**Hand-over note: visit to a coin-counting centre**

Staff there lift cloth coin bags out of bins all day, and their backs suffer. They want a six-axis collaborative arm with a gripper for these bags. It will work beside people without a fence, so it must stop when it touches someone.

- **Volume:** 3,000 a year. The same arm will be sold for other work, so it must return to a taught place within 0.2 mm.
- **Load:** 10 kg at 1300 mm reach, gripper included. Bags weigh up to 6 kg, have seams up to 3 mm thick and lie anyhow.
- **Bins:** 600 x 400 mm, 150 mm deep. The gripper must reach the floor while the arm's wrist stays above the rim.
- **Duty:** six bags a minute over two shifts. Bin and table are a quarter turn apart.
- **Motion:** every joint at least 100°/s. Each wrist joint must turn at least 300° either way.
- **Mass:** at most 35 kg with gripper, as two people lift it onto its stand.
- **Power failure:** it must hold its pose and its bag. Staff must be able to free both by hand.
- **Surroundings:** dust and splashes, IP54 for the arm.
- **Stand:** four M8 threads and two 8 mm dowels, all on a 170 mm circle.
- **Tool face:** ISO 9409-1-50-4-M6.
- **Control cabinet (exists):** 48 V, 350 W lasting, 25 A peak, RS-485. It also has 24 V at 2 A and USB for a gripper.
- **Service:** a failed drive must be exchanged on site with hand tools.

Price is in the middle of the market. The maker builds small jointed machines and assembles by hand. It can pay for a few large tools, but not for a new one for every arm length.

**Design reasoning**

**What a bag at full stretch asks**

1. **Load case.** With the tool down at 1300 mm, the payload gives 10 × 9.81 × 1.3 = 128 N m at the shoulder. The arm's own weight adds an estimated 120 N m, so I plan for 250. At the elbow the payload gives 10 × 9.81 × 0.688 = 67 N m, or about 110 with the forearm. A load at the rollers is at most √(116² + 204²) = 235 mm from wrist 1, which makes 23 N m.

**Six joints from three sizes**

2. **A motor in every joint.** Motors in the base would lighten the arm, but each wrist's drive would then run through all the joints before it, and one failure would open the whole arm. I put motor, gear, brake and electronics into one T-shaped module per joint.

3. **Three sizes.** One size would save tools. But large gears in the wrists add 3 × (2.87 − 0.57) = 6.9 kg at 1.18 m or more, which is 80 N m and uses up the shoulder's reserve. So there are two large, one medium and three small modules.

4. **Gear.** A planetary gear with 5 arcminutes of play moves the tool 1.9 mm at full reach. Strain wave gears of 101:1 avoid that and leave a hollow middle. Their crossed roller bearings carry the links.

| Joint | Needed, N m | Gear average / joint peak, N m | Motor × 101, before losses | Speed |
|---|---|---|---|---|
| Base, shoulder | 250 (shoulder) | 216 / 330 | 434 | 120°/s |
| Elbow | 110 | 108 / 150 | 192 | 180°/s |
| Wrists | 23 plus own weight | 39 / 54 | 71 | 180°/s |

Full stretch at full load is therefore a pose for short times. Each motor shaft runs in two ball bearings, 6807 in the arm and 6804 in the wrists.

**Links that can change length**

5. **Tubes.** A cast link needs a new tool for each length; an extruded tube needs only a saw. The upper arm is 108 mm across and the forearm 85, with 3 mm walls bored to 2.6 at the ends. At peak torque the upper tube's end sees 330,000 / 22,150 mm³ = 15 MPa, or about 45 beside its pin holes, so stiffness matters more than strength. A tube half as wide and equally heavy would be about a quarter as stiff. Flanges are bonded in and locked by two spring pins.

6. **Elbow.** The forearm runs 127.8 mm beside the upper arm, so the folded tubes clear by 127.8 − 54 − 42.5 = 31 mm. The elbow turns ±168° before the arm meets itself.

**Screws that the gear hides**

7. **Keyhole flanges.** The gear blocks a driver from behind. Hexagon screws therefore wait half a turn loose in each port; the flange goes over their heads, twists 9 to 12° and is tightened from the side with an open spanner. At 6 kN a screw and friction of 0.15, the large joint holds 10 × 6000 × 0.15 × 0.065 = 585 N m against 330. A PTFE slide ring and a rubber ring close the gap.

**When the power goes**

8. **Joint brake.** A spring lifts a pin between the three arms of a star on the motor shaft. A 12 V solenoid holds the pin down in use. The star slips between bronze washers at 3.15 N m in the large joints, or 318 N m at the output. That is above the 250 needed and, set within 5%, about the gear's peak of 330. For a moment the gear bears 4.5 N m at the motor shaft, so the brake slips first. On the same washers, with 125 N of spring instead of 270, the elbow's brake holds 318 × 125 / 270 = 147 N m against 110. The wrists' 60 N on smaller washers holds 318 × 60 × 10.8 / (270 × 19.4) = 39 N m against 23 plus own weight.

9. **Bag.** The gripper motor has its own power-off brake. A clutch between it and the rollers slips at 1.85 N m, or 1.85 / 0.0167 = 110 N at the rubber. A 6 kg bag pulls 59 N.

**Knowing place and touch**

10. **Encoders.** One reads the motor. An 18-bit absolute one reads the output through a tube down the joint's middle; its step is 0.03 mm at full reach. Touch is judged from motor current, which saves torque sensors, but gear friction hides the lightest contacts. If a missed contact can exceed the limits of ISO/TS 15066, the joints need torque sensors after all, which cost money and length.

**Wires through a full turn**

11. **Harness.** Four wires run from board to board through bores of 22 mm, and 11 mm in the wrists. They lie loose, with slack loops that share the twist. Slip rings would allow endless turning, which nobody asked for.

12. **Gripper cable.** The tool connector gives only 0.6 A, so the gripper has its own cable, strapped outside with a slack bight at the wrist.

**Getting hold of cloth**

13. **Rollers.** Suction leaks through cloth, and fingers need an edge that a bag lying anyhow may not offer. Two ribbed rubber rollers turn against each other and draw a fold up between them. Half a turn takes in π × 16.7 = 52 mm. Soft foam cores let a 3 mm seam through and press with an estimated 80 N on a plain fold.

14. **Drive and reach.** A gear motor, a belt and four gears turn the rollers. The box above them is an extrusion whose floor folds into a 12 mm chute for the cloth. The rollers reach 128 mm below the tool face. A depth camera finds the bags.

**Making**

- Housings: die-cast A380, 6,000, 3,000 and 9,000 a year. They need draft, even walls and cored ribs; seats and ports are machined afterwards.
- Elbow counterpart: sand-cast A356, because its bent inside can't be drawn from a die.
- Lids (PP), belt cover and camera holder (ABS): injection moulded, with draft.
- Base, flanges, hubs and shafts: turned.
- Support plates, brake stars and friction washers: blanked.
- Gear guard: laser-cut and bent, without a tool of its own.
- Bought: strain wave gears, motors, bearings, seals, encoder parts, solenoids, camera, belt and fasteners.

**Assembly and service**

1. Press in the pin's bush and bond in the stator. From the output side add bearing springs, shaft, seal plate, gear and output flange.
2. From the lid side add the brake, shimmed to its measured slip, then encoders, support plate and board.
3. Bond and pin the tube flanges.
4. Join the modules from the base outward, threading the wires as they meet. Tighten the screws and fit the rings.
5. Close the lids. Fit the gripper on its adapter with two cone-point screws, then strap on its cable.

To exchange a joint, switch off, prop the arm, take off the lids, unplug the wires, roll back the rings, take out the small screws that lock the twist, loosen the flange screws and twist.

**Check against the brief**

- 10 kg at 1300 mm: met for short times; shoulder and elbow then exceed their gears' average rating.
- 6 kg bag: the rating leaves 10 − 2 = 8 kg. The nip needs friction of 59 / (2 × 80) = 0.37, to be tested on the customer's cloth. A swung bag pulls harder and could fall on someone, so the rubber must grip up to the clutch's 110 N, at 110 / (2 × 80) = 0.69; a softer grade may do it, but wears sooner. When the shoulder stops in 0.3 s and 16° at full reach, the bag pulls about 6 × (9.81 + 1.3 × 2 × 0.279 / 0.3²) = 107 N, so the clutch's hold is to be tested too.
- Seams of 3 mm, and bags that lie anyhow: to be tested.
- Bin: met; the lowest wrist joint begins 128 + 35 = 163 mm above the floor against 150. Only the tool flange under it dips below the rim.
- Six bags a minute: the planned moves take 7 s; to be tested over two shifts.
- Quarter turn: met by the base joint, which turns 360° either way; the outside cable's slack there is to be tried.
- 100°/s: met, at 120 and 180. The 20 A limit that the base connector needs will stop all joints doing so together at full load.
- Wrists 300° either way: the joints turn 360 one at a time, but with the gripper cable on this isn't shown. At wrist 1 only an estimated 890 − 865 = 25 mm is then to spare, so the turn has to be tried, and the bight lengthened if it pulls tight. The cable doesn't allow such turns to add up, so the controller limits them.
- 0.2 mm, stopping on touch, 350 W: to be tested.
- IP54: to be tested; the stand must close the base's underside.
- Mass: met, 30.9 kg estimated against 35.
- Holding without power: missed for the pose. The brakes hold the arm, but each joint may first settle by up to 1.2°, or 0.021 rad. At full reach shoulder, elbow and wrist 1 then drop the tool by 0.021 × (1300 + 688 + 116) = 44 mm together. Does the centre accept that drop? If not, the star needs more arms, and the pin a faster rise to enter their shorter gaps at full speed. The bag's hold rests on the nip's friction, to be tested.
- Freeing by hand: met for the bag, by a pull of 110 N or a 4 mm key, but missed for the arm. A joint needs its lid off and the arm propped first, as a loaded pin is too stiff for a finger and a freed arm falls. That is slow for a trapped person. So each motor shaft needs a hand crank, reached through a sealed plug in the lid. At 3.15 + 250 / 101 = 5.6 N m plus gear losses it moves the large joints against their brakes, which go on holding the arm. The wire tube fills the shaft's middle, so the crank must reach the shaft from the side, past encoders, support plate and board. Its gearing and its way through the lid have to be worked out for all three sizes.
- Stand and tool face: met. The base has four 8.5 mm holes for M8 and two 8 mm dowel holes on a 170 mm circle; the tool flange has four M6 threads and a 6 mm dowel hole on 50 mm, round a 31.5 mm recess.
- Cabinet connections: met but for the peak current. The voltages, bus and USB match. The controller still allows the arm the cabinet's full 25 A, which overloads the base connector, rated at 20 A, so its limit must be lowered to 20 A before release. With gears at 70% efficiency the shoulder still lifts its full load at 120°/s, on 250 × 2.09 / (0.7 × 48) = 16 A before the motor's own losses.
- Exchange with hand tools: met by the steps above, with hexagon keys and open spanners of 10, 7 and 5.5 mm.
- Cost: not costed. Parts, hand assembly and tools, among them three casting dies and five moulds, must be priced for 3,000 a year.

Other weak spots: the wires twist more per metre than jacketed torsion cable is rated for, so they need a life test. There are no hard end stops; software guards the wires. An overrun would tear them, so the joints need stops that allow their full travel, or proof that the software's limit holds even after a power cut. Brake slip drifts with wear and is measured again at service.

**What comes next**

The model below doesn't have the crank yet. All five points hold up its release:

1. Find room for the crank beside the encoders.
2. Measure the rollers' grip on cloth, and try the clutch in a hard stop with a full bag.
3. Measure the arm's force on touch.
4. Ask the centre whether it accepts the drop of 44 mm.
5. Lower the controller's current limit for the arm to 20 A.

design.py (build123d, millimetres) builds the pieces and their assembly, and ends with product, the parts list, where each made piece names the folder of its shop programs. Its other words: bodies: what moves as one, the first standing still; joins: how the copies of a body hold; joints: a tree, each at 0 in the pose drawn; stops: copies that meet at the end of a range; couples: gears, screws, belts and cables; followers: pushed along until they touch; springs: their two ends; cables: drawn only; order: each copy with the way it comes from, and how far; show: about six seconds of the product at work; stands: false if it is held, hung or bolted down; mounted: what a wall, door or bench holds; yearly: how many are made in a year; spec: the ratings, loads, sizes and flows of such a product; drives: what moves each axis; tools: tool points with their payload. Part 1 of 4:

FILE: design.py
"""Six-axis collaborative arm, 10 kg at 1300 mm, with a roller gripper for cloth bags."""
import functools
import math
from collections import defaultdict

from build123d import *


# ---- Axes ----
SHOULDER_HEIGHT = 127.3
UPPER_ARM = 612
FOREARM = 572.3
WRIST_OFFSET = 163.9  # axis 5 beside axis 1
TOOL_REACH = 92.2  # axis 5 to the tool face
POSE = {"base": 0, "shoulder": 15, "elbow": 96, "wrist 1": 159, "wrist 2": 90, "wrist 3": 144}
TRAVEL = 360  # each way from a joint's zero
ELBOW_TRAVEL = 168  # its module turns 360 too, but here the folded arm meets its own base and shoulder
RATIO = 101  # flexspline held, circular spline driven
PAYLOAD_KG = 10

# ---- Common sizes ----
PITCH = {2: 0.4, 2.5: 0.45, 3: 0.5, 4: 0.7, 5: 0.8, 6: 1.0, 8: 1.25}
CLEAR = {2: 2.4, 2.5: 2.9, 3: 3.4, 4: 4.5, 5: 5.5, 6: 6.6, 8: 8.5}
CAP_HEAD = {2: (3.8, 1.5), 2.5: (4.5, 2), 3: (5.5, 2.5), 4: (7, 3), 5: (8.5, 4), 6: (10, 5), 8: (13, 6)}  # ISO 4762: head, key
BUTTON_HEAD = {3: (5.7, 1.65, 2), 4: (7.6, 2.2, 2.5)}  # ISO 7380: head, height, key
HEX_HEAD = {3: (5.5, 2, 6, 0.5), 4: (7, 2.8, 8, 0.8), 6: (10, 4, 11, 1.6)}  # ISO 10644: flats, height, washer, its thickness
DRAFT, PORT_DRAFT, RIB_CORE_R, RIB_LEAD = 1.2, 0.6, 2.4, 16
SOLID_RIB = 8.2  # the two ribs that are too long to core; any wider, they would cast with voids
LEAD_IN, EDGE_BREAK = 0.5, 0.3
SLIP = 0.025  # play a side of a pilot
BOND = 0.03  # glue line
SPIGOT = 6  # depth of every port's recess
RIM_RELIEF = 0.2  # a flange bears on the recess's floor alone, where its screws pull; its lip stands clear of the port's rim
FLANGE_BOSS = 6
GEAR_PILOT = 1.5
OUT_SCREWS = 16  # in the gear's circular spline
ALIGN_THREAD = 6
RUBBER_T, RUBBER_GRIP, RING_PLAY = 1.5, 0.5, 0.2  # flat rings, stretched onto their seats
SLIDE_T = 1.5  # PTFE rings
SLIDE_LAP, SLIDE_BARE = 1, 1.5  # into the housing's mouth, and the light band beside the rubber
MOUTH_WALL = 1.6
BULKHEAD = 5  # behind the gear's seat
CUP_WALL = 3.5  # round the stator and the rear bearing
CUP_FLOOR = 4
STATOR_RIM = 2
DECK_BOSS = 8  # bosses on the cup's floor
SEAL_PLATE_T, SEAL_LAND, SEAL_RELIEF = 3, 0.1, 1.2  # its land lies just under the gear's seat, and the flexspline's diaphragm has room to cone
SEAL_W = 7
SEAL_SUNK, SEAL_GRIP = 1, 0.1
O_CORD, O_GROOVE_W, O_GROOVE_DEEP = 1.5, 2, 1.15
BEARING_W = 7
WAVES, WAVE_PRESS = 3, 0.2  # of a wave washer, and how far it is drawn into what it presses on
KEY_L = 8
TUBE_STOCK, TUBE_STOP, TUBE_PRESS = 0.1, 1, 0.02  # the wire tube is ground, and pressed into the output flange's sleeve as far as a shoulder
SLEEVE_GAP, SHAFT_END_GAP, WIRE_MOUTH = 0.5, 0.7, 0.8  # that sleeve reaches into the motor shaft's end
HARNESS_D = 5.5  # the four wires side by side
LINER_T, LINER_L, LINER_SLIT, LINER_GRIP = 0.4, 6, 0.5, 0.04  # a thin bush in the tube's mouth, in which they lie loose

# ---- Under the lid: heights above the deck (the top of the cup's bosses), angles from the port ----
SHIM_T, STAR_T, SLIP_SPRING_H = 1, 2, 2.2
PACK_T = 1  # shims under the circlip, chosen from 0.5 to 1.5 in steps of 0.1 until the measured slip torque is right within 5%
STAR_Z = 5
STAR_ARMS, STAR_ROOT_W, STAR_TIP_W = 3, 10, 5  # at 3030 rpm the pin has 5 ms between two arms, in which it rises 2
TAB_SLOT, TAB_PLAY = 3, 0.2  # a slot along the shaft's tail drives the friction washers and the encoder's hub
CLIP_Z = STAR_Z + STAR_T + SHIM_T + SLIP_SPRING_H + PACK_T
HUB_Z, HUB_H, HUB_FLANGE, HUB_SCREW_Z = 13, 6.2, 1.2, 3.7
DISC_T, DISC_LINES_A_MM = 0.6, 6  # one head reads both sizes of disc
PIN_ANGLE, PIN_D, PIN_L, PIN_HOLE_D, PIN_HOLE_DEEP, PIN_STROKE = 120, 8, 13.5, 9, 10, 3.5
GUIDE_TOP, GUIDE_D, GUIDE_L, GUIDE_WALL = STAR_Z - 1, 10, 12, 3  # the pin's steel-backed bush ends just under the star
PIN_Z = GUIDE_TOP - PIN_L
PIN_BORE, PIN_BORE_DEEP, ROD_D, ROD_OFFSET = 5, 9.5, 3, 1
SPRING_D, SPRING_WIRE, SPRING_COILS, SPRING_FREE = 4.5, 0.4, 12, 15.5
SPRING_FITTED = PIN_Z + PIN_BORE_DEEP + PIN_HOLE_DEEP
SOLENOID = (12, 14, 20)
SOLENOID_SCREWS = [(0, -5), (0, 5)]
MOUNT_ANGLES, MOUNT_THREAD, STUD_L = (60, 180, 300), 9, 8
PLATE_Z, PLATE_T, PLATE_FLAT = 20, 4, 29  # as thick as the wire tube's bearing is wide
SENSOR_ANGLE, SENSOR_H, SENSOR_SCREWS = 226, 3, [(5, -5), (5, 5)]
READER_ANGLE, READER_H, READER_SCREWS = 159, 4, [(4, -3.5), (4, 3.5)]
MAGNET_GAP, MAGNET_H, RING_COLLAR = 0.4, 3, 1.5
RING_SEAT_Z = PLATE_T + READER_H + MAGNET_GAP  # on the ring's hub, whose collar sets the air gap
RING_SCREW_Z, RING_HUB_H = (PLATE_T + RING_SEAT_Z) / 2, RING_SEAT_Z + MAGNET_H
LEAD_ANGLE = -14
TIE_X, TIE_CLIP_W, TIE_CLIP_DEEP, TIE_T, TIE_GRIP = 36.5, 8, 5, 0.6, 0.15  # a tie on the plate's flat holds the wires that come in by the port
BOARD_STANDOFF = 10
BOARD_Z = PLATE_Z + PLATE_T + BOARD_STANDOFF
BOARD_R, BOARD_T, BOARD_FLAT, BOARD_HOLE, BOARD_MOUNT_R = 39, 1.6, 31, 13, 27
HEAT_AT, HEAT_D, HEAT_H, PAD_T = (31, 277), 16, 8, 2.5  # in the arm's joints a block and a soft pad lead the bridge's heat into the plate
PLUGS = {"Power plug": (6, 11, 8), "Tool power plug": (6, 11, 6), "Motor plug": (6, 16, 8), "Signal plug": (4.5, 6, 6), "Brake plug": (4.5, 8, 6),
         "Sensor plug": (3.5, 10, 4.2), "Encoder plug": (3.5, 7, 4.2), "Thermistor plug": (3.5, 4, 4.2)}
PLUG_PINS = {  # poles, pitch, hole
    "Power plug": (2, 5, 2), "Tool power plug": (2, 5, 2), "Motor plug": (3, 5, 2), "Signal plug": (2, 2, 0.8), "Brake plug": (3, 2, 0.8),
    "Sensor plug": (8, 1, 0), "Encoder plug": (5, 1, 0), "Thermistor plug": (2, 1, 0)}
BOARD_PLUGS = {  # plug, x, y; all stand on top, and only those on the same nets are alike
    "axis power": ("Power plug", -14, 0), "axis bus": ("Signal plug", 13, 0), "port power": ("Power plug", 25, 6.2), "port bus": ("Signal plug", 25, 15.6),
    "motor": ("Motor plug", 22.5, -8), "thermistor": ("Thermistor plug", 28.3, -5.5), "brake": ("Brake plug", -30, 13),
    "motor encoder": ("Encoder plug", -23.5, -17), "output encoder": ("Sensor plug", -19.8, 7.5)}

# ---- Lids ----
LID_WALL, LID_BAND, LID_BAND_H, LID_POCKET, LID_POCKET_DEEP = 2.2, 0.8, 3.5, 7.5, 6
LID_RIB_T, LID_RIB_W, LID_TIP, LID_PLAY = 1.2, 2, 3, 0.3
LID_PANELS = {"Medium": [(180, 30, 26)], "Small": [(180, 22, 17), (210, 10, 10)]}  # raised on the deep side, and a rib beside that: angle, width, under the top
GASKET_T, GASKET_FITTED, GASKET_W = 1.5, 1, 3.2  # closed-cell foam, squeezed by a third


def tan(degrees):
    return math.tan(math.radians(degrees))


def polar(r, degrees):
    return r * math.cos(math.radians(degrees)), r * math.sin(math.radians(degrees))


class ArmShaft:
    """What turns with the motor in base, shoulder and elbow; radii"""
    name = "Arm"
    tube, tube_bore, bore, sleeve = 12.4, 11, 13.25, 14
    bearing, journal, bearing_r = "6807", 17.5, 23.5
    cam_seat, rotor_seat, collar, tail = 19, 20, 22, 16
    key, key_deep = 4, 2.5  # DIN 6885
    seal_r = 26
    strip, preload_nest, preload_h = 0.5, 5, 3.2  # wave washers: one's thickness, how many, their working height
    preload_n, preload_give = 330, 2  # with 0.6 lost to tolerances, 231 N are left against the wave generator's 207
    slip_strip, slip_rate = 0.3, 28  # the brake's wave washers, and N a mm of each: 0.1 of wear costs 5% of the torque
    clip_groove, clip_t, clip_slot, clip_lug, clip_back, clip_hole, clip_gap = 15.15, 1.5, 1.6, 5.2, 3.6, 2.5, 4.7  # DIN 471
    shim_r, tab_deep, star_hub, star_tip = 22.5, 1.2, 22.5, 32
    hub_r, disc_r, magnet_r, mount_r = 20, 29, 22, 38
    ring_bearing, ring_journal, ring_bearing_r = "6706", 15, 18.5


class WristShaft:
    """The same in the three wrist joints"""
    name = "Wrist"
    tube, tube_bore, bore, sleeve = 6.9, 5.5, 7.5, 8
    bearing, journal, bearing_r = "6804", 10, 16
    cam_seat, rotor_seat, collar, tail = 11.5, 12.5, 14.5, 9
    key, key_deep = 3, 1.8
    seal_r = 17.5
    strip, preload_nest, preload_h = 0.3, 4, 1.9
    preload_n, preload_give = 145, 1.35  # 80 N against 64
    slip_strip, slip_rate = 0.15, 10
    clip_groove, clip_t, clip_slot, clip_lug, clip_back, clip_hole, clip_gap = 8.5, 1.2, 1.3, 3.9, 2.4, 2, 3.6
    shim_r, tab_deep, star_hub, star_tip = 12.5, 0.7, 14, 22.5
    hub_r, disc_r, magnet_r, mount_r = 13, 19.5, 15.5, 27
    ring_bearing, ring_journal, ring_bearing_r = "6703", 8.5, 11.5


class Joint:
    """A joint module. Its origin is where the port's axis meets its own; +z points to the lid and +x to the port."""

    def __init__(j):
        j.port_r = j.r - 0.5
        j.slip = round(j.r / 1500, 2)  # play a side of the big pilots
        j.port_bore = j.spigot_r - 1
        j.port_angles = [half + j.port_step * (k + 1) for half in (0, 180) for k in range(j.port_screws // 2)]
        j.align_angle = 2.5 * j.port_step + j.twist / 2 + 1
        j.port_thread = j.port_length - HEX_HEAD[j.port_m][3] - SPIGOT - j.lip + 2 * PITCH[j.port_m]
        j.ring_r = j.r - 0.3 - RUBBER_T
        j.end = -j.out + j.lip + j.gap
        j.mouth = j.end + j.gap + SLIDE_LAP
        j.gear_face = -j.out + j.lip + j.gear_gap
        j.seat = j.gear_face + j.gear_w
        j.gear_thread = j.gear_length - j.gear_w + 2 * PITCH[j.gear_m]
        j.spline_face = -j.out + j.lip - GEAR_PILOT
        j.flange_face = -j.out - SPIGOT - FLANGE_BOSS
        j.head_bore, j.head_deep = CAP_HEAD[j.gear_m][0] + 0.5, j.gear_m + 0.5
        j.cam_z = j.spline_face + 1
        j.stack_z = j.seat + SEAL_PLATE_T + 1.5 + j.winding
        j.recess_r = j.o_ring / 2 + O_GROOVE_W
        j.cup = j.stack_z + j.stack + j.winding + 1.5
        j.deck = j.cup + CUP_FLOOR + DECK_BOSS
        j.pin_r = j.shaft.star_tip + 2
        j.rod_r = j.pin_r + ROD_OFFSET
        j.lead_r = j.stator_r - STATOR_RIM - j.lead_hole / 2 - 0.5
        j.sensor_r, j.plate_r = j.shaft.disc_r - 2.5, j.shaft.mount_r + 6.5
        j.plate_top = j.deck + PLATE_Z + PLATE_T
        j.posts = [(a, 5 * round((j.top + polar(j.post_r, a)[0] * tan(j.tilt) - LID_POCKET_DEEP - LID_WALL - j.plate_top) / 5)) for a in j.post_angles]
        j.rim_plane = Plane(Location((0, 0, j.rim), (0, -j.slant, 0)))
        j.lid_plane = j.rim_plane.offset(GASKET_FITTED).shift_origin(Axis.Z)
        j.port_plane = Plane(origin=(j.port, 0, 0), x_dir=(0, 0, 1), z_dir=(1, 0, 0))


class Large(Joint):
    """Base and shoulder."""
    name, shaft = "Large", ArmShaft
    r, wall, blend, barrel_r = 75.5, 3, 9, 74.2
    out, port = 89.3, 86.7  # origin to the output's lip, and to the port's rim
    lip, gear_gap = 3, 13.5  # the bright lip, and from there to the gear
    gap = 8  # under the rings: the screw's washer, a standard spanner of 6 and play
    rim, slant, top, tilt, taper, edge = 60, 17, 86, 6, 4, 10  # the lid's rim and top
    post_r, post_angles, post_arm, tie_y = 62, (24, 96, 168, 240, 312), 14, 0
    spigot_r, port_circle, port_screws, port_step, port_m, port_length, keyhole, twist = 72, 65, 10, 30, 6, 20, 12, 9
    gear_size, gear_r, gear_w, spline_r, pitch_r, cam_w, gear_grams = 32, 71, 32, 55, 40.5, 14, 2870
    gear_circle, gear_screws, gear_m, gear_length, out_circle, out_length, o_ring = 66, 12, 5, 40, 50, 20, 114
    stator_r, gap_r, stack, winding, motor_nm, motor_grams, lead_hole = 57.5, 43, 25, 6.5, 4.3, 1250, 8
    rib, slip_n, slip_nest = 9, 270, 5
    rated, peak, speed, peak_amps = 216, 330, 120, 23


class Medium(Joint):
    """Elbow."""
    name, shaft = "Medium", ArmShaft
    r, wall, blend, barrel_r = 59, 2.6, 8, 58.6
    out, port = 66, 69
    lip, gear_gap = 2, 9.5
    gap = 5.2  # for a spanner of 4
    rim, slant, top, tilt, taper, edge = 47, 19, 73, 8, 4, 9
    post_r, post_angles, post_arm, tie_y = 48, (90, 210, 330), 9, 9
    spigot_r, port_circle, port_screws, port_step, port_m, port_length, keyhole, twist = 56, 50.5, 10, 30, 4, 16, 8.5, 11
    gear_size, gear_r, gear_w, spline_r, pitch_r, cam_w, gear_grams = 25, 55, 24, 42.5, 31.5, 12, 1390
    gear_circle, gear_screws, gear_m, gear_length, out_circle, out_length, o_ring = 51, 12, 4, 30, 38.5, 16, 88
    stator_r, gap_r, stack, winding, motor_nm, motor_grams, lead_hole = 42.5, 31.5, 18, 5.5, 1.9, 560, 8
    rib, slip_n, slip_nest = 7, 125, 2
    rated, peak, speed, peak_amps = 108, 150, 180, 17


class Small(Joint):
    """The three wrist joints."""
    name, shaft = "Small", WristShaft
    r, wall, blend, barrel_r = 45, 2.3, 8, 43.5
    out, port = 57.5, 58.2
    lip, gear_gap = 2, 8
    gap = 5  # for a spanner of 4
    rim, slant, top, tilt, taper, edge = 37.5, 19, 63, 2, 2.5, 9
    post_r, post_angles, post_arm, tie_y = 35.5, (90, 210, 330), 9, 9
    spigot_r, port_circle, port_screws, port_step, port_m, port_length, keyhole, twist = 42.5, 38, 8, 36, 3, 14, 6.8, 12
    gear_size, gear_r, gear_w, spline_r, pitch_r, cam_w, gear_grams = 17, 40, 19, 30, 21.5, 10, 570
    gear_circle, gear_screws, gear_m, gear_length, out_circle, out_length, o_ring = 37, 12, 3, 25, 27, 12, 63
    stator_r, gap_r, stack, winding, motor_nm, motor_grams, lead_hole = 30, 21.5, 14, 4, 0.7, 250, 6
    rib, slip_n, slip_nest = 6, 60, 4
    rated, peak, speed, peak_amps = 39, 54, 180, 8


LARGE, MEDIUM, SMALL = Large(), Medium(), Small()

# ---- Base ----
BASE_H = SHOULDER_HEIGHT - LARGE.out
FOOT_R, FOOT_H, FOOT_CONE, FOOT_CIRCLE, FOOT_SCALLOP = 95, 12, 26, 85, 18
FOOT_ANGLES, FOOT_DOWEL_ANGLES, FOOT_DOWEL, FOOT_DOWEL_DEEP = (45, 135, 225, 315), (0, 180), 8, 9
BASE_BORE, BASE_ROOM_R, BASE_ROOM_H = 58, 70, 22.5
INLET_Y, INLET_Z, INLET_W, INLET_R, INLET_M = 77, 14, 40, 6.5, 16

# ---- Tubes and elbow counterpart ----
UPPER_TUBE_R, FORE_TUBE_R = 54, 42.5
TUBE_WALL, TUBE_SEAT_WALL, TUBE_PLUG, TUBE_PLUG_WALL, TUBE_BOND = 3, 2.6, 25, 3.5, 0.1  # the ends are bored true for the glue
TUBE_PIN, TUBE_PIN_Z, TUBE_PIN_ANGLES = (5, 6), 7, (0, 180)  # two spring pins clock and lock each flange
TUBE_PIN_HOLE, TUBE_BAND, TUBE_BAND_L = 6.5, 9.5, 11.5  # under the tube's skin: their holes end blind in a band inside the plug
TUBE_RING_W = {"Large": 10, "Medium": 7.5, "Small": 7}  # over a groove that takes a standard spanner
JAW_ROOM = 1.5  # behind the keyholes, for the spanner's tips
TUBE_LEDGE, TUBE_COVER, TUBE_CONE = 1, 2, 5
KNEE_IN = LARGE.out + LARGE.port + SMALL.out + SMALL.port - WRIST_OFFSET - MEDIUM.out
KNEE_OUT, KNEE_BEND = 66, 60
KNEE_WALL, KNEE_RING, KNEE_BORE = 4, 12.5, 45.5
KNEE_PORTS = [Plane(origin=(0, 0, KNEE_IN), x_dir=(1, 0, 0), z_dir=(0, 0, 1)), Plane(origin=(KNEE_OUT, 0, 0), x_dir=(0, 0, 1), z_dir=(1, 0, 0))]


def tube_start(j):
    """From a port's rim to the end of its tube."""
    return j.lip + TUBE_RING_W[j.name] + TUBE_COVER + TUBE_CONE


UPPER_TUBE = UPPER_ARM - LARGE.port - MEDIUM.port - tube_start(LARGE) - tube_start(MEDIUM)
FORE_TUBE = FOREARM - KNEE_OUT - SMALL.port - tube_start(MEDIUM) - tube_start(SMALL)

# ---- Tool flange, ISO 9409-1-50-4-M6 ----
TOOL_H = TOOL_REACH - SMALL.out
TOOL_R, TOOL_RIM_H, TOOL_STEP_R, TOOL_STEP_H = 31.5, 6.5, 35.5, 9
TOOL_CIRCLE, TOOL_ANGLES, TOOL_THREAD, TOOL_RECESS_R, TOOL_RECESS, TOOL_DOWEL, DOWEL_L = 25, (45, 135, 225, 315), 9.6, 15.75, 6.2, 6, 10
TOOL_ROOM_R, TOOL_LEDGE_R, TOOL_LEDGE, TOOL_FLOOR, TOOL_BOARD_Z = 33.5, 21, 13.5, 12, 14.5
TOOL_FLAT, TOOL_FLAT_TOP, TOOL_SOCKET_Z = 41.3, 27, 19.5
TOOL_SEAM_Z, TOOL_SEAM_W, TOOL_SEAM_DEEP = 28, 0.5, 0.3  # a fine line all round, between connector and alignment screw
TOOL_BOARD_R, TOOL_BOARD_FLAT, TOOL_BOARD_SCREWS, TOOL_BOARD_THREAD = 33, 28, [(0, -29), (0, 29)], 5.5
TOOL_PLUGS = {"axis power": ("Tool power plug", -14, 0), "axis bus": ("Signal plug", 13, 0), "tool": ("Sensor plug", 23, 0)}
CAP_R, CAP_H, CAP_THREAD, CAP_DRILL = 6, 12, 7.5, 9.2

# ---- Gripper: its origin is the tool face, z up, the rollers along x ----
GRIPPER_TURN = 90  # on the tool flange
SPACER_H, SPACER_PILOT, SPACER_BORE_R, SPACER_THREAD = 36, 3, 12, 11.6
ADAPTER_H, ADAPTER_BOSS_R, ADAPTER_BOSS_H, ADAPTER_BORE_R, ADAPTER_SINK = 15, 18, 16, 8, (10.5, 7)
LOCK_ANGLES, LOCK_Z, LOCK_M, LOCK_L = (90, 180), -ADAPTER_H - ADAPTER_BOSS_H / 2, 8, 16  # two cone-point screws free the gripper
LOCK_TIP, LOCK_PILOT, LOCK_DRAW = 2, 4, 0.5  # their countersinks lie a little higher, so that they draw the spacer against the adapter
SPACER_DOWEL_ANGLE = 270  # a dowel in each of its faces clocks the gripper
BOX_X, BOX_W, BOX_H, BOX_WALL, BOX_ROOF, BOX_CORNER = (-66, 68), 96, 54, 3, 6, 8
BOX_Z = -SPACER_H - BOX_H / 2
BOX_SCREWS = [(y * (BOX_W / 2 - 4.5), BOX_Z + z * (BOX_H / 2 - 4.5)) for y in (-1, 1) for z in (-1, 1)]
BOX_THREAD, BOX_ACCESS, CHEEK_SINK, CHEEK_SINK_DEEP = 8.2, 11, 6, 3.2
CHUTE_W, CHUTE_WALL, CHUTE_TOP, LIP_GAP = 12, 2, -56, 0.6  # two lips strip the cloth off the rollers and lead it up into the box
CHEEK_T, CHEEK_LOW, CHEEK_LOBE_W, CHEEK_R = 6, -126, 62, 3
GEAR_TEETH, IDLER_TEETH, GEAR_MODULE, GEAR_W, BACKLASH = 24, 17, 0.8, 10, 0.1  # with two idlers the gears stay well inside the rollers
GEAR_HUB_R, GEAR_HUB_W, GEAR_PIN = 8, 11.5, (3, 16)
BELT_TEETH, PULLEY_TEETH, BELT_PITCH, BELT_W = 50, 20, 3, 9  # GT3
BELT_CENTRES = (BELT_TEETH - PULLEY_TEETH) * BELT_PITCH / 2
PULLEY_R = PULLEY_TEETH * BELT_PITCH / (2 * math.pi) - 0.38
MOTOR_Y, MOTOR_Z, MOTOR_R, MOTOR_L, MOTOR_BOSS, MOTOR_CIRCLE = 26.5, -68, 18, 126.5, 22, 14  # in front of the chute
MOTOR_POCKET, MOTOR_HOLE, MOTOR_SHAFT = (MOTOR_BOSS + 1, 3), 13, 26
MOTOR_SHIFT = (-0.5, 1.5)  # down and up in its slots, to tension the belt
BRIDGE_R, BRIDGE_T, BRIDGE_HUB, BRIDGE_POST = 17, 4, (10.5, 6), (5, 15)  # a bearing beyond the pulley takes 60% of the belt's pull, and shifts with the motor
ROLLER_Y = 16
ROLLER_Z = MOTOR_Z - math.sqrt(BELT_CENTRES**2 - (MOTOR_Y - ROLLER_Y) ** 2)
BELT_ANGLE = math.degrees(math.atan2(MOTOR_Z - ROLLER_Z, MOTOR_Y - ROLLER_Y))
MOTOR_SCREWS = [(MOTOR_Y + y, MOTOR_Z + z) for y, z in (polar(MOTOR_CIRCLE, a + BELT_ANGLE - 45) for a in TOOL_ANGLES)]
ROLLER_X, ROLLER_L, ROLLER_R, ROLLER_RIBS, ROLLER_GROOVE_R, ROLLER_BOND = -43, 108, 16.7, 18, 1.5, 0.05
FOAM_R = 14  # the cores yield at 60 to 70 kPa, so the nip squeezes a fold of 1 with about 80 N, and a seam of 3 with 125 N
GEAR_X, GEAR_PIN_X = ROLLER_X - 1 - GEAR_HUB_W - GEAR_W, ROLLER_X - 1 - GEAR_HUB_W / 2
IDLER_Y = IDLER_TEETH * GEAR_MODULE / 2
IDLER_Z = ROLLER_Z + math.sqrt(((GEAR_TEETH + IDLER_TEETH) * GEAR_MODULE / 2) ** 2 - (ROLLER_Y - IDLER_Y) ** 2)
IDLER_BORE, IDLER_STUD, IDLER_HEAD, LIP_START = 6, 5, (8, 1.5), -52
AXLE_R, AXLE_CORE_R, AXLE_GEAR_R, AXLE_TAIL, AXLE_FLAT = 4, 6, 5, 28, 1
AXLE_THREAD, AXLE_PITCH = 6, 1  # M8 fine, for the clutch's nut
AXLE_KEY, AXLE_KEY_DEEP, AXLE_KEY_DRILL = 4, 4, (4.1, 6)  # a hexagon key in the idle end winds the rollers back without power
AXLE_BEARING_R, AXLE_BEARING_W, END_PLAY = 8, 5, 0.3  # 688
# The roller's pulley slips between two bronze washers at 1.85 N m, or 110 N at the nip: 490 N of the disc springs, friction 0.3
CLUTCH_R, CLUTCH_T, CLUTCH_SPACER, SLIP_PULLEY_W = 9, 2, 1.5, 11
CLUTCH_SPRING_T, CLUTCH_SPRING_FREE, CLUTCH_SPRING_H = 0.7, 1.25, 0.95
PULLEY_W, PULLEY_FLANGE_R, PULLEY_FLANGE_T = 12, 10.5, 1
BELT_OUT = AXLE_BEARING_W + CLUTCH_SPACER + CLUTCH_T + SLIP_PULLEY_W / 2  # its middle, from the box's end
GUARD_X, GUARD_W, GUARD_T, GUARD_BEND, GUARD_ROOM, GUARD_FOOT, GUARD_SCREW_Y, GUARD_THREAD = -54, 20, 1, 2, 13, 47, 42.5, 6
SHIFT_HOLE = 3.6  # lets an M3 screw shift 0.3 each way
COVER_H, COVER_WALL = 25, 2
COVER_FILLET, COVER_ROOM_R, WELL_FILLET = 1, 1.7, 0.7  # inside the cover, its inner corners at the rim, and beside its screws' heads
COVER_SCREWS = [(-40, -47), (40, -47), (-40, -116), (40, -116)]
GLAND_AT, GLAND_M, GLAND_HOLE, WIRE_WAY, WIRE_WAY_D = (17, -109), 16, 16.3, (27, -77), 10
HOLDER, HOLDER_AT, HOLDER_WALL = (102, 38, 27), (-10, -51), 2.5
HOLDER_FILLET, SHUT_OFF = 1, 4  # round the bay's floor, and the draft of the plug's notch, where core and cavity meet
CAMERA, CAMERA_UP, CAMERA_PLUG_Z, CAMERA_HEAD_WAY = (90, 25, 25), 3, 12, 6.5
HOLDER_SCREWS, CAMERA_SCREWS = [(-38, -12.6), (38, -12.6)], [(-22.5, CAMERA_UP), (22.5, CAMERA_UP)]
CONTROLLER, CONTROLLER_AT, CONTROLLER_SCREWS = (56, 20, 15), (10, -62), (-22, 22)
TERMINAL = (8, 16, 10)  # a plug-in block at each end of the controller
USB_PLUG, USB_PLUG_R, USB_TONGUE, USB_LEAD_D = (28, 12, 8), 3, (6.5, 8.3, 2.5), 6  # USB-C
USB_WAY, USB_PLAY = (-11, 35.5), 0.3  # the lead's second plug goes through the roof into the controller
POST_OUTLINE = [(-44, 0), (-44, 8), (-77, 8), (-77, 57), (-105, 57), (-105, 26), (-92, 2), (-66, 0)]
POST_W, POST_Y, POST_EYE, POST_EYE_Z, POST_SCREWS = 18, 0, 13, 38, (-60, -50)
POST_MOUTH = 9  # the cable snaps into the eye from the side
CABLE_D, STRAP_W, STRAP_T = 10, 20, 1.5
UPPER_STRAPS, FORE_STRAP = [(173, 35), (462, -18)], (336, -20)  # along the link, and the cable's angle round it
STRAP_EYE_R, STRAP_EYE_WIRE = 7, 3.5  # under the forearm's strap
WRIST_BIGHT = [((392, 36, -66), (0, -0.15, -1)), ((336, 24, -180), (-0.1, -0.1, -1)), ((382, 16, -228), (1, 0, 0)), ((432, 20, -176), (0.2, 0.1, 1)),
               ((455, 46, -45), (0.15, 0.25, 1)), ((490, 57, 50), (1, 0.1, 0.8))]  # the cable's slack, on the far side of the forearm: places and directions

UP = (Align.CENTER, Align.CENTER, Align.MIN)
DOWN = (Align.CENTER, Align.CENTER, Align.MAX)


def broken(corners):
    """A closed outline from (r, z) corners; a third number chamfers that corner."""
    points = []
    for k, (r, z, *size) in enumerate(corners):
        for other in (corners[k - 1], corners[(k + 1) % len(corners)]) if size else ():
            share = size[0] / math.dist((r, z), other[:2])
            points.append((r + (other[0] - r) * share, z + (other[1] - z) * share))
        points += [] if size else [(r, z)]
    return points


def half_section(corners):
    with BuildSketch(Plane.XZ) as section:
        Polygon(*broken(corners), align=None)
    return section.sketch


def ring_section(inner, outer, low, high):
    return [(inner, low), (outer, low), (outer, high), (inner, high)]


def bore(d, deep):
    Cylinder(d / 2, deep, align=DOWN, mode=Mode.SUBTRACT)


def tapped(m, deep):
    """A blind thread, drilled two pitches deeper."""
    bore(m, deep)
    bore(m - PITCH[m], deep + 2 * PITCH[m])


def radial(r, degrees, z):
    """A place on a cylinder, with its z pointing outward."""
    return Rot(0, 0, degrees) * Pos(r, 0, z) * Rot(0, 90, 0)


def around(r, degrees, z=0):
    return Rot(0, 0, degrees) * Pos(r, 0, z)


def evenly(count, start=0):
    return [start + 360 * k / count for k in range(count)]


# ---- Ports and keyhole flanges ----
def cut_port(j, plane, through=0):
    """The recess for a spigot, two groups of threads, and the alignment screw's hole."""
    with Locations(plane.location):
        bore(2 * j.spigot_r, SPIGOT)
        Cone(j.spigot_r, j.spigot_r + 0.3, 0.3, align=DOWN, mode=Mode.SUBTRACT)
        with Locations(*[around(j.port_circle, a, -SPIGOT) for a in j.port_angles]):
            bore(j.port_m, through) if through else tapped(j.port_m, j.port_thread)
        with Locations(radial(j.port_r + 1, j.align_angle, -SPIGOT / 2)):
            bore(CLEAR[3], j.port_r - j.spigot_r + 2)


def cut_keyholes(j):
    """Keyholes for the port's screws, and the alignment screw's thread."""
    with BuildSketch(Plane.XY.offset(-SPIGOT)) as keyholes:
        for a in j.port_angles:
            SlotArc(Edge.make_circle(j.port_circle, start_angle=a, end_angle=a + j.twist), CLEAR[j.port_m])
            with Locations(polar(j.port_circle, a + j.twist)):
                Circle(j.keyhole / 2)
    extrude(keyholes.sketch, SPIGOT + j.lip + 2 * TUBE_LEDGE, dir=(0, 0, 1), mode=Mode.SUBTRACT)
    with Locations(radial(j.spigot_r, j.align_angle, -SPIGOT / 2)):
        tapped(3, ALIGN_THREAD)


def port_core(j, start, end):
    """The drafted room behind a cast port, along z, with a rib for each screw."""
    with BuildPart() as core:
        with Locations((0, 0, start)):
            Cone(j.port_bore - (start - end) * tan(PORT_DRAFT), j.port_bore, start - end, align=DOWN)
        for a in j.port_angles:
            solid = j is LARGE and a % 180 == 90
            with BuildSketch(Plane.XY.offset(start)):
                with Locations(around(j.port_circle + 5, a)):
                    SlotCenterToCenter(10, SOLID_RIB if solid else j.rib)
            extrude(amount=start - end, dir=(0, 0, -1), taper=-PORT_DRAFT, mode=Mode.SUBTRACT)
            if j is LARGE and 45 < a % 180 < 135:  # its long ribs are cored through; the longest two get a lead
                deep = RIB_LEAD if solid else start - end
                with Locations(around(j.port_circle, a, start)):
                    Cone(RIB_CORE_R - deep * tan(PORT_DRAFT), RIB_CORE_R, deep, align=DOWN)
    return core.part


# ---- Housing ----
@functools.cache
def housing_skin(j, stock=0):
    """The blended T, cut off at the output, the port and the lid's slanted rim."""
    with BuildPart() as skin:
        Cylinder(j.r, 4 * j.r, rotation=(0, 0, 180))
        with Locations(Rot(0, 90, 0)):
            Cylinder(j.port_r, 2 * j.r, align=UP)
        fillet([e for e in skin.edges() if e.geom_type not in (GeomType.LINE, GeomType.CIRCLE)], j.blend)
        split(bisect_by=j.rim_plane, keep=Keep.BOTTOM)
        split(bisect_by=Plane.YZ.offset(j.port + stock), keep=Keep.BOTTOM)
        split(bisect_by=Plane.XY.offset(j.end - stock))
    return skin.part


def inner_wall(j):
    """Lowest and highest point of the drafted wall round the lid's room."""
    low, high = j.seat + BULKHEAD, j.rim + j.r * tan(j.slant) + 1
    return (j.r - j.wall - (high - low) * tan(DRAFT), low), (j.r - j.wall, high)


@functools.cache
def housing_lid_room(j):
    """Round and above the stator's cup, less the ribs of the gear's screws and the bosses of the deck"""
    (low_r, low), (high_r, high) = inner_wall(j)
    floor, cup_r, boss_r = j.cup + CUP_FLOOR, j.stator_r + CUP_WALL, j.shaft.bearing_r + CUP_WALL
    flare = DECK_BOSS * tan(3)
    with BuildPart() as room:
        revolve(half_section([(0, j.deck), (boss_r, j.deck), (boss_r + flare, floor), (cup_r, floor, 1), (cup_r + (floor - low) * tan(DRAFT), low),
                              (low_r, low), (high_r, high), (0, high)]), Axis.Z)
        for a in evenly(j.gear_screws, 15):
            with BuildSketch(Plane.XY.offset(low - 1)):
                with Locations(around(j.gear_circle, a)):
                    Rectangle(16, j.gear_m + 4)
            extrude(amount=j.gear_thread + 2 * PITCH[j.gear_m] + 3.5 - BULKHEAD, taper=3, mode=Mode.SUBTRACT)
        for r, angles, d, high in ((j.shaft.mount_r, MOUNT_ANGLES, 7, DECK_BOSS), (j.pin_r - 0.8, [PIN_ANGLE], GUIDE_D + 2 * GUIDE_WALL, DECK_BOSS + GUIDE_TOP)):
            with Locations(*[around(r, a, floor) for a in angles]):
                Cone(d / 2 + high * tan(3), d / 2, high, align=UP, mode=Mode.SUBTRACT)
    return room.part


@functools.cache
def housing_port_room(j):
    """It opens into the lid's room, and ends on the gear's barrel"""
    (low_r, low), (high_r, high) = inner_wall(j)
    with BuildPart() as room:
        with Locations(j.port_plane.location):
            add(port_core(j, -SPIGOT + 1, -j.port))
        barrel = [(j.r + 0.2, -2 * j.r), (j.r + 0.2, j.mouth + 1), (j.barrel_r, j.mouth + 5), (j.barrel_r, low - 1)]
        revolve(half_section([(0, -2 * j.r), *barrel, (low_r, low), (high_r, high), (0, high)]), Axis.Z, mode=Mode.SUBTRACT)
    return room.part


def housing_bores(j):
    """From the output inward: room for the slide ring, then the seats of gear, seal plate, stator and rear bearing"""
    mouth, gear, plate, stator, bearing = j.r - MOUTH_WALL, j.gear_r + j.slip, j.recess_r, j.stator_r + BOND, j.shaft.bearing_r
    shoulder, lip = j.stack_z + j.stack, j.cup + BEARING_W + j.shaft.preload_h
    return [(mouth, j.end), (mouth, j.mouth), (gear, j.mouth, LEAD_IN), (gear, j.seat), (plate, j.seat, 0.3), (plate, j.seat + SEAL_PLATE_T),
            (stator, j.seat + SEAL_PLATE_T, 0.3), (stator, shoulder), (j.stator_r - STATOR_RIM, shoulder), (j.stator_r - STATOR_RIM, j.cup),
            (bearing, j.cup, LEAD_IN), (bearing, lip), (bearing - 3.5, lip), (bearing - 3.5, j.deck + 1)]


def make_housing(j):
    with BuildPart() as housing:
        add(housing_skin(j))
        add(housing_lid_room(j), mode=Mode.SUBTRACT)
        add(housing_port_room(j), mode=Mode.SUBTRACT)
        revolve(half_section([(0, j.end), *housing_bores(j), (0, j.deck + 1)]), Axis.Z, mode=Mode.SUBTRACT)
        cut_port(j, j.port_plane)
        with Locations(*[around(j.gear_circle, a, j.seat) * Rot(180, 0, 0) for a in evenly(j.gear_screws, 15)]):
            tapped(j.gear_m, j.gear_thread)
        with Locations(*[around(j.shaft.mount_r, a, j.deck) for a in MOUNT_ANGLES]):
            tapped(3, MOUNT_THREAD)
        with Locations(around(j.pin_r, PIN_ANGLE, j.deck + GUIDE_TOP)):  # H7 for the bush, and a flat seat for the spring
            bore(GUIDE_D, GUIDE_L)
            Cone(GUIDE_D / 2, GUIDE_D / 2 + LEAD_IN, LEAD_IN, align=DOWN, mode=Mode.SUBTRACT)
            bore(PIN_HOLE_D, GUIDE_TOP + PIN_HOLE_DEEP)
        with Locations(around(j.lead_r, LEAD_ANGLE, j.deck)):  # way of the motor's leads
            bore(j.lead_hole, DECK_BOSS + CUP_FLOOR + 1)
    return housing.part


# ---- Lid ----
def rim_outline(j, r, plane):
    with BuildSketch(plane) as outline:
        Ellipse(r / math.cos(math.radians(j.slant)), r)
    return outline.sketch


def lid_dome(j, inset):
    """From the slanted rim to the gently tilted top; inset moves every face inward."""
    with BuildPart() as dome:
        with BuildSketch(Plane(Location((0, 0, j.top - inset), (0, -j.tilt, 0))), mode=Mode.PRIVATE) as top:
            with Locations((j.taper / 3, 0)):
                Circle(j.r - j.taper - inset)
        loft([rim_outline(j, j.r - inset, j.lid_plane), top.sketch], ruled=True)
        fillet(dome.faces().filter_by(GeomType.PLANE).sort_by(Axis.Z)[-1].edges(), j.edge - inset)
    return dome.part


def cut_lid_pockets(j, grown):
    """A notch in the lid's edge for each screw's head."""
    for a, post in j.posts:
        with BuildSketch(Plane.XY.offset(j.plate_top + post + LID_WALL - grown)) as notch:
            with Locations(around(j.post_r + 8, a)):
                SlotCenterToCenter(16, LID_POCKET + 2 * grown)
        extrude(notch.sketch, LID_POCKET_DEEP + 6, taper=-8, mode=Mode.SUBTRACT)


@functools.cache
def lid_skin(j):
    with BuildPart() as skin:
        add(lid_dome(j, 0))
        if j.name in LID_PANELS:
            with BuildPart() as raised:
                for a, wide, under in LID_PANELS[j.name]:
                    with BuildSketch(Plane.XY.offset(j.top - under)):
                        with Locations(around(j.r, a)):
                            Rectangle(14, wide)
                    extrude(amount=40, dir=(0, 0, -1), taper=-1.5)
                add(lid_dome(j, -0.45), mode=Mode.INTERSECT)
        band_top = Plane(Pos(0, 0, LID_BAND_H) * j.lid_plane.location)
        loft([rim_outline(j, j.r + LID_BAND, j.lid_plane), rim_outline(j, j.r + LID_BAND - 0.3, band_top)], ruled=True)
        cut_lid_pockets(j, 0)
    return skin.part


@functools.cache
def lid_rib(j, angle):
    """Its tip enters the housing, so that a push on the lid doesn't reach the posts"""
    _, (wall_r, wall_top) = inner_wall(j)
    rim = j.rim + polar(wall_r, angle)[0] * tan(j.slant)
    tip, step, r = rim - LID_TIP, rim + GASKET_FITTED + 1, wall_r - (wall_top - rim + LID_TIP) * tan(DRAFT) - LID_PLAY
    with BuildPart() as rib:
        with BuildSketch(Plane.XY.offset(tip)):
            with Locations(around(r - LID_RIB_W, angle)):
                Rectangle(4 * LID_RIB_W, LID_RIB_T, align=(Align.MIN, Align.CENTER))
        extrude(amount=j.r, taper=-0.6)
        revolve(half_section([(0, tip), (r, tip, 1), (r, step), (j.r, step), (j.r, tip + j.r), (0, tip + j.r)]), Axis.Z, mode=Mode.INTERSECT)
    return rib.part


def lid_ribs(j):
    return [lid_rib(j, a + side * 120 / len(j.post_angles)) for a in j.post_angles for side in (-1, 1)]


def lid_tips(j):
    return [rib.split(j.lid_plane, Keep.BOTTOM) for rib in lid_ribs(j)]


@functools.cache
def lid_room(j):
    with BuildPart() as room:
        add(lid_dome(j, LID_WALL))
        add(lid_ribs(j), mode=Mode.SUBTRACT)
        cut_lid_pockets(j, LID_WALL)
        with Locations(*[around(j.post_r, a, j.plate_top + post) for a, post in j.posts]):
            Cylinder(CLEAR[3] / 2, LID_WALL, align=UP)
    return room.part


def make_lid(j):
    with BuildPart() as lid:
        add(lid_skin(j))
        add(lid_room(j), mode=Mode.SUBTRACT)
        add(lid_tips(j))
    return lid.part


def make_lid_gasket(j):
    with BuildPart() as gasket:
        extrude(rim_outline(j, j.r + 0.5, Plane.XY), GASKET_T)
        extrude(rim_outline(j, j.r + 0.5 - GASKET_W, Plane.XY), GASKET_T, mode=Mode.SUBTRACT)
    return gasket.part


# ---- Output side ----
def output_flange_section(j):
    """z = 0 is the next port's rim; the spigot's face bears on the floor of its recess."""
    s, spigot, boss = j.shaft, j.spigot_r - j.slip, j.out_circle + j.head_bore / 2 + 1.5
    face, web = -SPIGOT - FLANGE_BOSS, j.lip - GEAR_PILOT
    floor, seat = web - BEARING_W - SHAFT_END_GAP, s.tube - TUBE_PRESS
    return [(s.tube_bore, face, WIRE_MOUTH), (boss, face, LEAD_IN), (boss, -SPIGOT), (spigot, -SPIGOT, LEAD_IN), (spigot, RIM_RELIEF), (j.port_r, RIM_RELIEF, 0.3), (j.port_r, j.lip, 0.3),
            (j.spline_r, j.lip, 0.3), (j.spline_r, web), (s.bearing_r, web, LEAD_IN), (s.bearing_r, web - BEARING_W), (s.bearing_r - 2, web - BEARING_W),
            (s.bearing_r - 2, floor), (s.sleeve, floor), (s.sleeve, web), (seat, web, 0.3), (seat, face + TUBE_STOP), (s.tube_bore, face + TUBE_STOP)]


def make_output_flange(j):
    with BuildPart() as flange:
        revolve(half_section(output_flange_section(j)), Axis.Z)
        cut_keyholes(j)
        with Locations(*[around(j.out_circle, a, -SPIGOT - FLANGE_BOSS) * Rot(180, 0, 0) for a in evenly(OUT_SCREWS)]):
            bore(j.head_bore, j.head_deep)
            Cone(j.head_bore / 2, j.head_bore / 2 + EDGE_BREAK, EDGE_BREAK, align=DOWN, mode=Mode.SUBTRACT)
            bore(CLEAR[j.gear_m], SPIGOT + FLANGE_BOSS + j.lip)
    return flange.part


def make_sleeve(inner, outer, length):
    with BuildPart() as sleeve:
        revolve(half_section(ring_section(inner, outer, 0, length)), Axis.Z)
    return sleeve.part


def wire_tube_length(j):
    return j.deck + PLATE_Z + RING_HUB_H - j.flange_face - TUBE_STOP


def make_wire_tube(j):
    """One end is pressed into the output flange, the other runs in the support plate's bearing"""
    return make_sleeve(j.shaft.tube_bore, j.shaft.tube, wire_tube_length(j))


def make_slide_ring(j):
    """It slides right back into the housing's mouth to let the spanner at the flange screws."""
    return make_sleeve(j.ring_r - SLIDE_T, j.ring_r, j.gap + SLIDE_LAP)


def make_flat_ring(j):
    """It covers the housing's mouth against dust and splashes, and keeps the slide ring from going back into it."""
    return make_sleeve(j.ring_r - RUBBER_GRIP, j.ring_r + RUBBER_T, j.gap - SLIDE_BARE - RING_PLAY)


def make_tube_ring(j):
    return make_sleeve(j.ring_r - RUBBER_GRIP, j.ring_r + RUBBER_T, TUBE_RING_W[j.name] - RING_PLAY)


# ---- Motor side ----
def motor_shaft_section(j):
    """Journals k5 for the two bearings; seats for wave generator and rotor; a hardened track for the lip seal; a tail for brake and encoder."""
    s, front, tail, end = j.shaft, j.spline_face - BEARING_W, j.deck + STAR_Z - SHIM_T, j.deck + HUB_Z + HUB_H
    journal, cam, rotor, collar = s.journal + 0.005, s.cam_seat + 0.02, s.rotor_seat - BOND, j.stack_z + j.stack + 1
    socket, socket_end = s.sleeve + SLEEVE_GAP, j.spline_face + SHAFT_END_GAP
    return [(socket, front), (journal, front, LEAD_IN), (journal, j.spline_face), (cam, j.spline_face, LEAD_IN), (cam, j.cam_z + j.cam_w), (rotor, j.cam_z + j.cam_w, 0.3),
            (rotor, collar), (s.collar, collar), (s.collar, collar + 2.5), (s.cam_seat, collar + 2.5), (s.cam_seat, j.cup), (journal, j.cup),
            (journal, tail, 0.3), (s.tail - SLIP, tail), (s.tail - SLIP, end, 0.3), (s.bore, end), (s.bore, socket_end), (socket, socket_end)]


def make_motor_shaft(j):
    s = j.shaft
    with BuildPart() as shaft:
        revolve(half_section(motor_shaft_section(j)), Axis.Z)
        top = j.deck + CLIP_Z + s.clip_t
        revolve(half_section(ring_section(s.clip_groove, s.tail + 1, top - s.clip_slot, top)), Axis.Z, mode=Mode.SUBTRACT)
        with BuildSketch(Plane(radial(s.cam_seat - s.key_deep, 0, j.cam_z + j.cam_w / 2))):
            SlotOverall(KEY_L, s.key)
        extrude(amount=s.key, mode=Mode.SUBTRACT)
        with BuildSketch(Plane(radial(s.tail - s.tab_deep, 0, j.deck + HUB_Z + HUB_H))):
            SlotCenterToCenter(2 * (HUB_Z + HUB_H - STAR_Z + SHIM_T), TAB_SLOT)
        extrude(amount=s.collar - s.tail, mode=Mode.SUBTRACT)
    return shaft.part


def seal_plate_section(j):
    """The O-ring lies in a rebate of its rim, against the flexspline's clamped brim."""
    s, hub, land, rim = j.shaft, SEAL_SUNK - SEAL_W, j.spline_r + 0.3, j.recess_r - j.slip
    return [(s.seal_r, hub, LEAD_IN), (s.seal_r + 2.5, hub, 0.3), (s.seal_r + 2.5, SEAL_RELIEF), (land, SEAL_RELIEF), (land, SEAL_LAND), (j.o_ring / 2, SEAL_LAND),
            (j.o_ring / 2, O_GROOVE_DEEP), (rim, O_GROOVE_DEEP), (rim, SEAL_PLATE_T, LEAD_IN), (s.rotor_seat + 2, SEAL_PLATE_T), (s.rotor_seat + 2, SEAL_SUNK), (s.seal_r, SEAL_SUNK)]


def make_seal_plate(j):
    with BuildPart() as plate:
        revolve(half_section(seal_plate_section(j)), Axis.Z)
    return plate.part


def make_friction_washer(s):
    """Its tab keys it to the shaft, so that only bronze and star rub."""
    with BuildPart() as washer:
        with BuildSketch() as outline:
            Circle(s.shim_r)
            Circle(s.tail + 0.1, mode=Mode.SUBTRACT)
            with Locations((s.tail - s.tab_deep + TAB_PLAY / 2, 0)):
                Rectangle(2 * s.tab_deep, TAB_SLOT - TAB_PLAY, align=(Align.MIN, Align.CENTER))
            fillet([v for v in outline.vertices() if 0 < abs(v.Y) < TAB_SLOT], 0.25)
        extrude(amount=SHIM_T)
    return washer.part


def make_brake_star(s):
    flank = [(s.star_hub - 1.5, STAR_ROOT_W / 2), (s.star_tip, STAR_TIP_W / 2)]
    with BuildPart() as star:
        with BuildSketch() as outline:
            Circle(s.star_hub)
            with PolarLocations(0, STAR_ARMS, start_angle=PIN_ANGLE - 180 / STAR_ARMS):
                Polygon(*[(x, -y) for x, y in flank], *flank[::-1], align=None)
            fillet(outline.vertices(), 1.2)
            Circle(s.tail + 0.1, mode=Mode.SUBTRACT)
        extrude(amount=STAR_T)
    return star.part


def brake_pin_section():
    r = PIN_D / 2 - SLIP
    return [(PIN_BORE / 2, 0), (r, 0, 0.3), (r, PIN_L, 0.3), (0, PIN_L), (0, PIN_BORE_DEEP), (PIN_BORE / 2, PIN_BORE_DEEP)]


def make_brake_pin():
    with BuildPart() as pin:
        revolve(half_section(brake_pin_section()), Axis.Z)
    return pin.part


def make_brake_spring():
    return make_sleeve(SPRING_D / 2 - SPRING_WIRE, SPRING_D / 2, SPRING_FITTED)

def encoder_hub_section(s):
    return [(s.tail, 0, 0.3), (s.hub_r + 2, 0), (s.hub_r + 2, HUB_FLANGE), (s.hub_r - BOND, HUB_FLANGE), (s.hub_r - BOND, HUB_H, 0.3), (s.tail, HUB_H, 0.3)]


def make_encoder_hub(s):
    with BuildPart() as hub:
        revolve(half_section(encoder_hub_section(s)), Axis.Z)
        with Locations(radial(s.hub_r, 0, HUB_SCREW_Z)):
            bore(3, s.hub_r - s.tail + 1)
    return hub.part


def ring_hub_section(s):
    """Its journal slides in the bearing, so that hub and ring come off when the set screw is loose."""
    bore_r, journal, collar, seat = s.tube + 0.01, s.ring_journal - 0.005, s.ring_journal + RING_COLLAR, s.ring_journal - 0.015
    return [(bore_r, 0, 0.3), (journal, 0, 0.3), (journal, PLATE_T), (collar, PLATE_T), (collar, RING_SEAT_Z), (seat, RING_SEAT_Z), (seat, RING_HUB_H, 0.3), (bore_r, RING_HUB_H)]


def make_ring_hub(s):
    with BuildPart() as hub:
        revolve(half_section(ring_hub_section(s)), Axis.Z)
        with Locations(radial(s.ring_journal + RING_COLLAR, 0, RING_SCREW_Z)):
            bore(3, s.ring_journal + RING_COLLAR - s.tube_bore)
    return hub.part


def make_heat_block():
    return make_sleeve(1.5, HEAT_D / 2, HEAT_H)


def on_deck(r, degrees, spots):
    """Where the screws of a part fall that stands at that radius and angle."""
    return [tuple((around(r, degrees) * Pos(x, y)).position)[:2] for x, y in spots]


def support_plate_holes(j):
    """The bearing's seat, drilled holes and threads, each as (diameter, places)."""
    s = j.shaft
    board, heat = ([polar(BOARD_MOUNT_R, a) for a in MOUNT_ANGLES], [polar(*HEAT_AT)]) if s is ArmShaft else ([], [])
    drilled = [(CLEAR[3], [polar(s.mount_r, a) for a in MOUNT_ANGLES] + heat), (ROD_D + 0.6, [polar(j.rod_r, PIN_ANGLE)]), (CLEAR[2], on_deck(j.rod_r, PIN_ANGLE, SOLENOID_SCREWS))]
    threads = [(3, [polar(j.post_r, a) for a in j.post_angles] + board),
               (2, on_deck(j.sensor_r, SENSOR_ANGLE, SENSOR_SCREWS) + on_deck(s.magnet_r, READER_ANGLE, READER_SCREWS))]
    return [(2 * (s.ring_bearing_r + 0.015), [(0, 0)])], drilled, threads


def make_support_plate(j):
    """It carries the solenoid, both encoders' sensors, the board and the lid's posts; its bearing centres it on the wire tube."""
    with BuildPart() as plate:
        with BuildSketch() as outline:
            Circle(j.plate_r)
            with Locations((PLATE_FLAT, 0)):  # the wires pass here
                Rectangle(j.r, 2 * j.r, align=(Align.MIN, Align.CENTER), mode=Mode.SUBTRACT)
            with Locations(*[around(j.post_r / 2, a) for a in j.post_angles]):
                SlotCenterToCenter(j.post_r, j.post_arm)
            for d, places in sum(support_plate_holes(j), []):
                with Locations(*places):
                    Circle(d / 2, mode=Mode.SUBTRACT)
        extrude(amount=PLATE_T)
        with Locations((0, 0, PLATE_T)):
            Cone(j.shaft.ring_bearing_r, j.shaft.ring_bearing_r + 0.3, 0.3, align=DOWN, mode=Mode.SUBTRACT)
    return plate.part


def cut_socket_holes(plugs):
    for kind, x, y in plugs.values():
        poles, pitch, hole = PLUG_PINS[kind]
        if hole:
            with Locations((x, y)), GridLocations(1, pitch, 1, poles):
                Circle(hole / 2, mode=Mode.SUBTRACT)


def make_drive_board():
    """One board serves all six joints"""
    with BuildPart() as board:
        with BuildSketch():
            Circle(BOARD_R)
            with Locations((BOARD_FLAT, 0)):
                Rectangle(BOARD_R, 2 * BOARD_R, align=(Align.MIN, Align.CENTER), mode=Mode.SUBTRACT)
            with Locations(*[around(SMALL.post_r + 5, a) for a in SMALL.post_angles]):
                SlotCenterToCenter(10, 8, mode=Mode.SUBTRACT)
            with Locations(around(SMALL.pin_r - SOLENOID[0] / 2 - 1, PIN_ANGLE)):
                RectangleRounded(BOARD_R, SOLENOID[1] + 2, 1, align=(Align.MIN, Align.CENTER), mode=Mode.SUBTRACT)
            with Locations(polar(BOARD_R, SENSOR_ANGLE)):  # way of the motor encoder's lead
                Circle(3.5, mode=Mode.SUBTRACT)
            Circle(BOARD_HOLE / 2, mode=Mode.SUBTRACT)
            with Locations(*[polar(BOARD_MOUNT_R, a) for a in MOUNT_ANGLES]):
                Circle(1.6, mode=Mode.SUBTRACT)
            cut_socket_holes(BOARD_PLUGS)
        extrude(amount=BOARD_T)
    return board.part


# ---- Base, tubes, elbow counterpart, tool flange ----
def base_section():
    j, floor = LARGE, BASE_H - SPIGOT
    return [(BASE_ROOM_R, 0, LEAD_IN), (FOOT_R, 0, LEAD_IN), (FOOT_R, FOOT_H), (j.port_r, FOOT_CONE), (j.port_r, BASE_H, 0.3), (j.spigot_r, BASE_H, 0.3), (j.spigot_r, floor),
            (BASE_BORE, floor, LEAD_IN), (BASE_BORE, BASE_ROOM_H, LEAD_IN), (BASE_ROOM_R, BASE_ROOM_H)]


def make_base():
    """The face that it is bolted to closes its underside."""
    with BuildPart() as base:
        revolve(half_section(base_section()), Axis.Z)
        cut_port(LARGE, Plane.XY.offset(BASE_H), through=BASE_H - SPIGOT - BASE_ROOM_H)
        with BuildSketch(Plane.XY.offset(FOOT_H)):
            with Locations(*[around(FOOT_CIRCLE + 10, a) for a in FOOT_ANGLES]):
                SlotCenterToCenter(20, FOOT_SCALLOP)
        extrude(amount=FOOT_CONE, mode=Mode.SUBTRACT)
        with Locations(*[around(FOOT_CIRCLE, a, FOOT_H) for a in FOOT_ANGLES]):  # M8 on a circle of 170
            bore(CLEAR[8], FOOT_H)
        with Locations(*[around(FOOT_CIRCLE, a, FOOT_DOWEL_DEEP) for a in FOOT_DOWEL_ANGLES]):  # ISO 2338 8, H7
            bore(FOOT_DOWEL, FOOT_DOWEL_DEEP)
        with BuildSketch():
            with Locations((0, INLET_Y)):
                RectangleRounded(INLET_W, 40, INLET_R, align=(Align.CENTER, Align.MIN))
        extrude(amount=FOOT_CONE, mode=Mode.SUBTRACT)
        with Locations(radial(INLET_Y, 90, INLET_Z)):
            bore(INLET_M, INLET_Y - BASE_ROOM_R + 1)
    return base.part


def tube_flange_groove(j):
    """The ring's seat, and under it the groove for the screws' heads: radius, from, to."""
    top = j.lip + TUBE_RING_W[j.name]
    return [(j.ring_r, j.lip - TUBE_LEDGE, top - TUBE_LEDGE), (j.port_circle - j.keyhole / 2 - JAW_ROOM, j.lip, top - 2 * TUBE_LEDGE)]


def tube_flange_section(j, tube_r):
    plug, start, neck = tube_r - TUBE_SEAT_WALL - TUBE_BOND, tube_start(j), tube_flange_groove(j)[1][0]
    near, far, band = neck - 4.5, plug - TUBE_PLUG_WALL, tube_r - TUBE_BAND
    step = start - 1 if far > near else start - 8
    return [(near, -SPIGOT, LEAD_IN), (j.spigot_r - j.slip, -SPIGOT, LEAD_IN), (j.spigot_r - j.slip, RIM_RELIEF), (j.port_r, RIM_RELIEF, EDGE_BREAK),
            (j.port_r, start - TUBE_CONE, EDGE_BREAK), (tube_r, start), (plug, start),
            (plug, start + TUBE_PLUG, 1), (far, start + TUBE_PLUG, LEAD_IN), (far, start + TUBE_BAND_L), (band, start + TUBE_BAND_L), (band, step), (near, step)]


def tube_pins(tube_r, end):
    """Their places on a tube's skin; the z of its end points into the tube."""
    return [end * radial(tube_r, a, TUBE_PIN_Z) for a in TUBE_PIN_ANGLES]


def make_tube_flange(j, tube_r):
    with BuildPart() as flange:
        revolve(half_section(tube_flange_section(j, tube_r)), Axis.Z)
        for r, low, high in tube_flange_groove(j):
            revolve(half_section(ring_section(r, j.r, low, high)), Axis.Z, mode=Mode.SUBTRACT)
        cut_keyholes(j)
        with Locations(*tube_pins(tube_r, Pos(0, 0, tube_start(j)))):
            bore(TUBE_PIN[0], TUBE_PIN_HOLE)
    return flange.part


def tube_ends(length):
    return [Location(), Location((0, 0, length), (180, 0, 0))]


def make_tube(r, length):
    seat, inner, deep = r - TUBE_SEAT_WALL, r - TUBE_WALL, TUBE_PLUG + 1
    with BuildPart() as tube:
        revolve(half_section([(seat, 0), (r, 0), (r, length), (seat, length), (seat, length - deep), (inner, length - deep), (inner, deep), (seat, deep)]), Axis.Z)
        for end in tube_ends(length):
            with Locations(*tube_pins(r, end)):
                bore(TUBE_PIN[0], TUBE_WALL + 1)
    return tube.part


def knee_bend(r):
    """A quarter bend from the elbow's axis (z) to the forearm's (x)."""
    with BuildPart() as bend:
        with BuildSketch(Plane.XY.offset(KNEE_BEND)):
            Circle(r)
        revolve(axis=Axis((KNEE_BEND, 0, KNEE_BEND), (0, -1, 0)), revolution_arc=90)
        for plane, rim in zip(KNEE_PORTS, (KNEE_IN, KNEE_OUT)):
            with Locations(plane.location):
                Cylinder(r, rim - KNEE_BEND, align=DOWN)
    return bend.part


def knee_room():
    """An even wall, with a ring for the threads behind each port"""
    with BuildPart() as room:
        add(knee_bend(MEDIUM.port_r - KNEE_WALL))
        for plane in KNEE_PORTS:
            split(bisect_by=plane.offset(-SPIGOT - KNEE_RING), keep=Keep.BOTTOM)
        with Locations(*[plane.location for plane in KNEE_PORTS]):
            Cylinder(KNEE_BORE, SPIGOT + KNEE_RING + 4, align=DOWN)
    return room.part


def make_elbow_counterpart():
    with BuildPart() as knee:
        add(knee_bend(MEDIUM.port_r))
        add(knee_room(), mode=Mode.SUBTRACT)
        for plane in KNEE_PORTS:
            cut_port(MEDIUM, plane)
    return knee.part
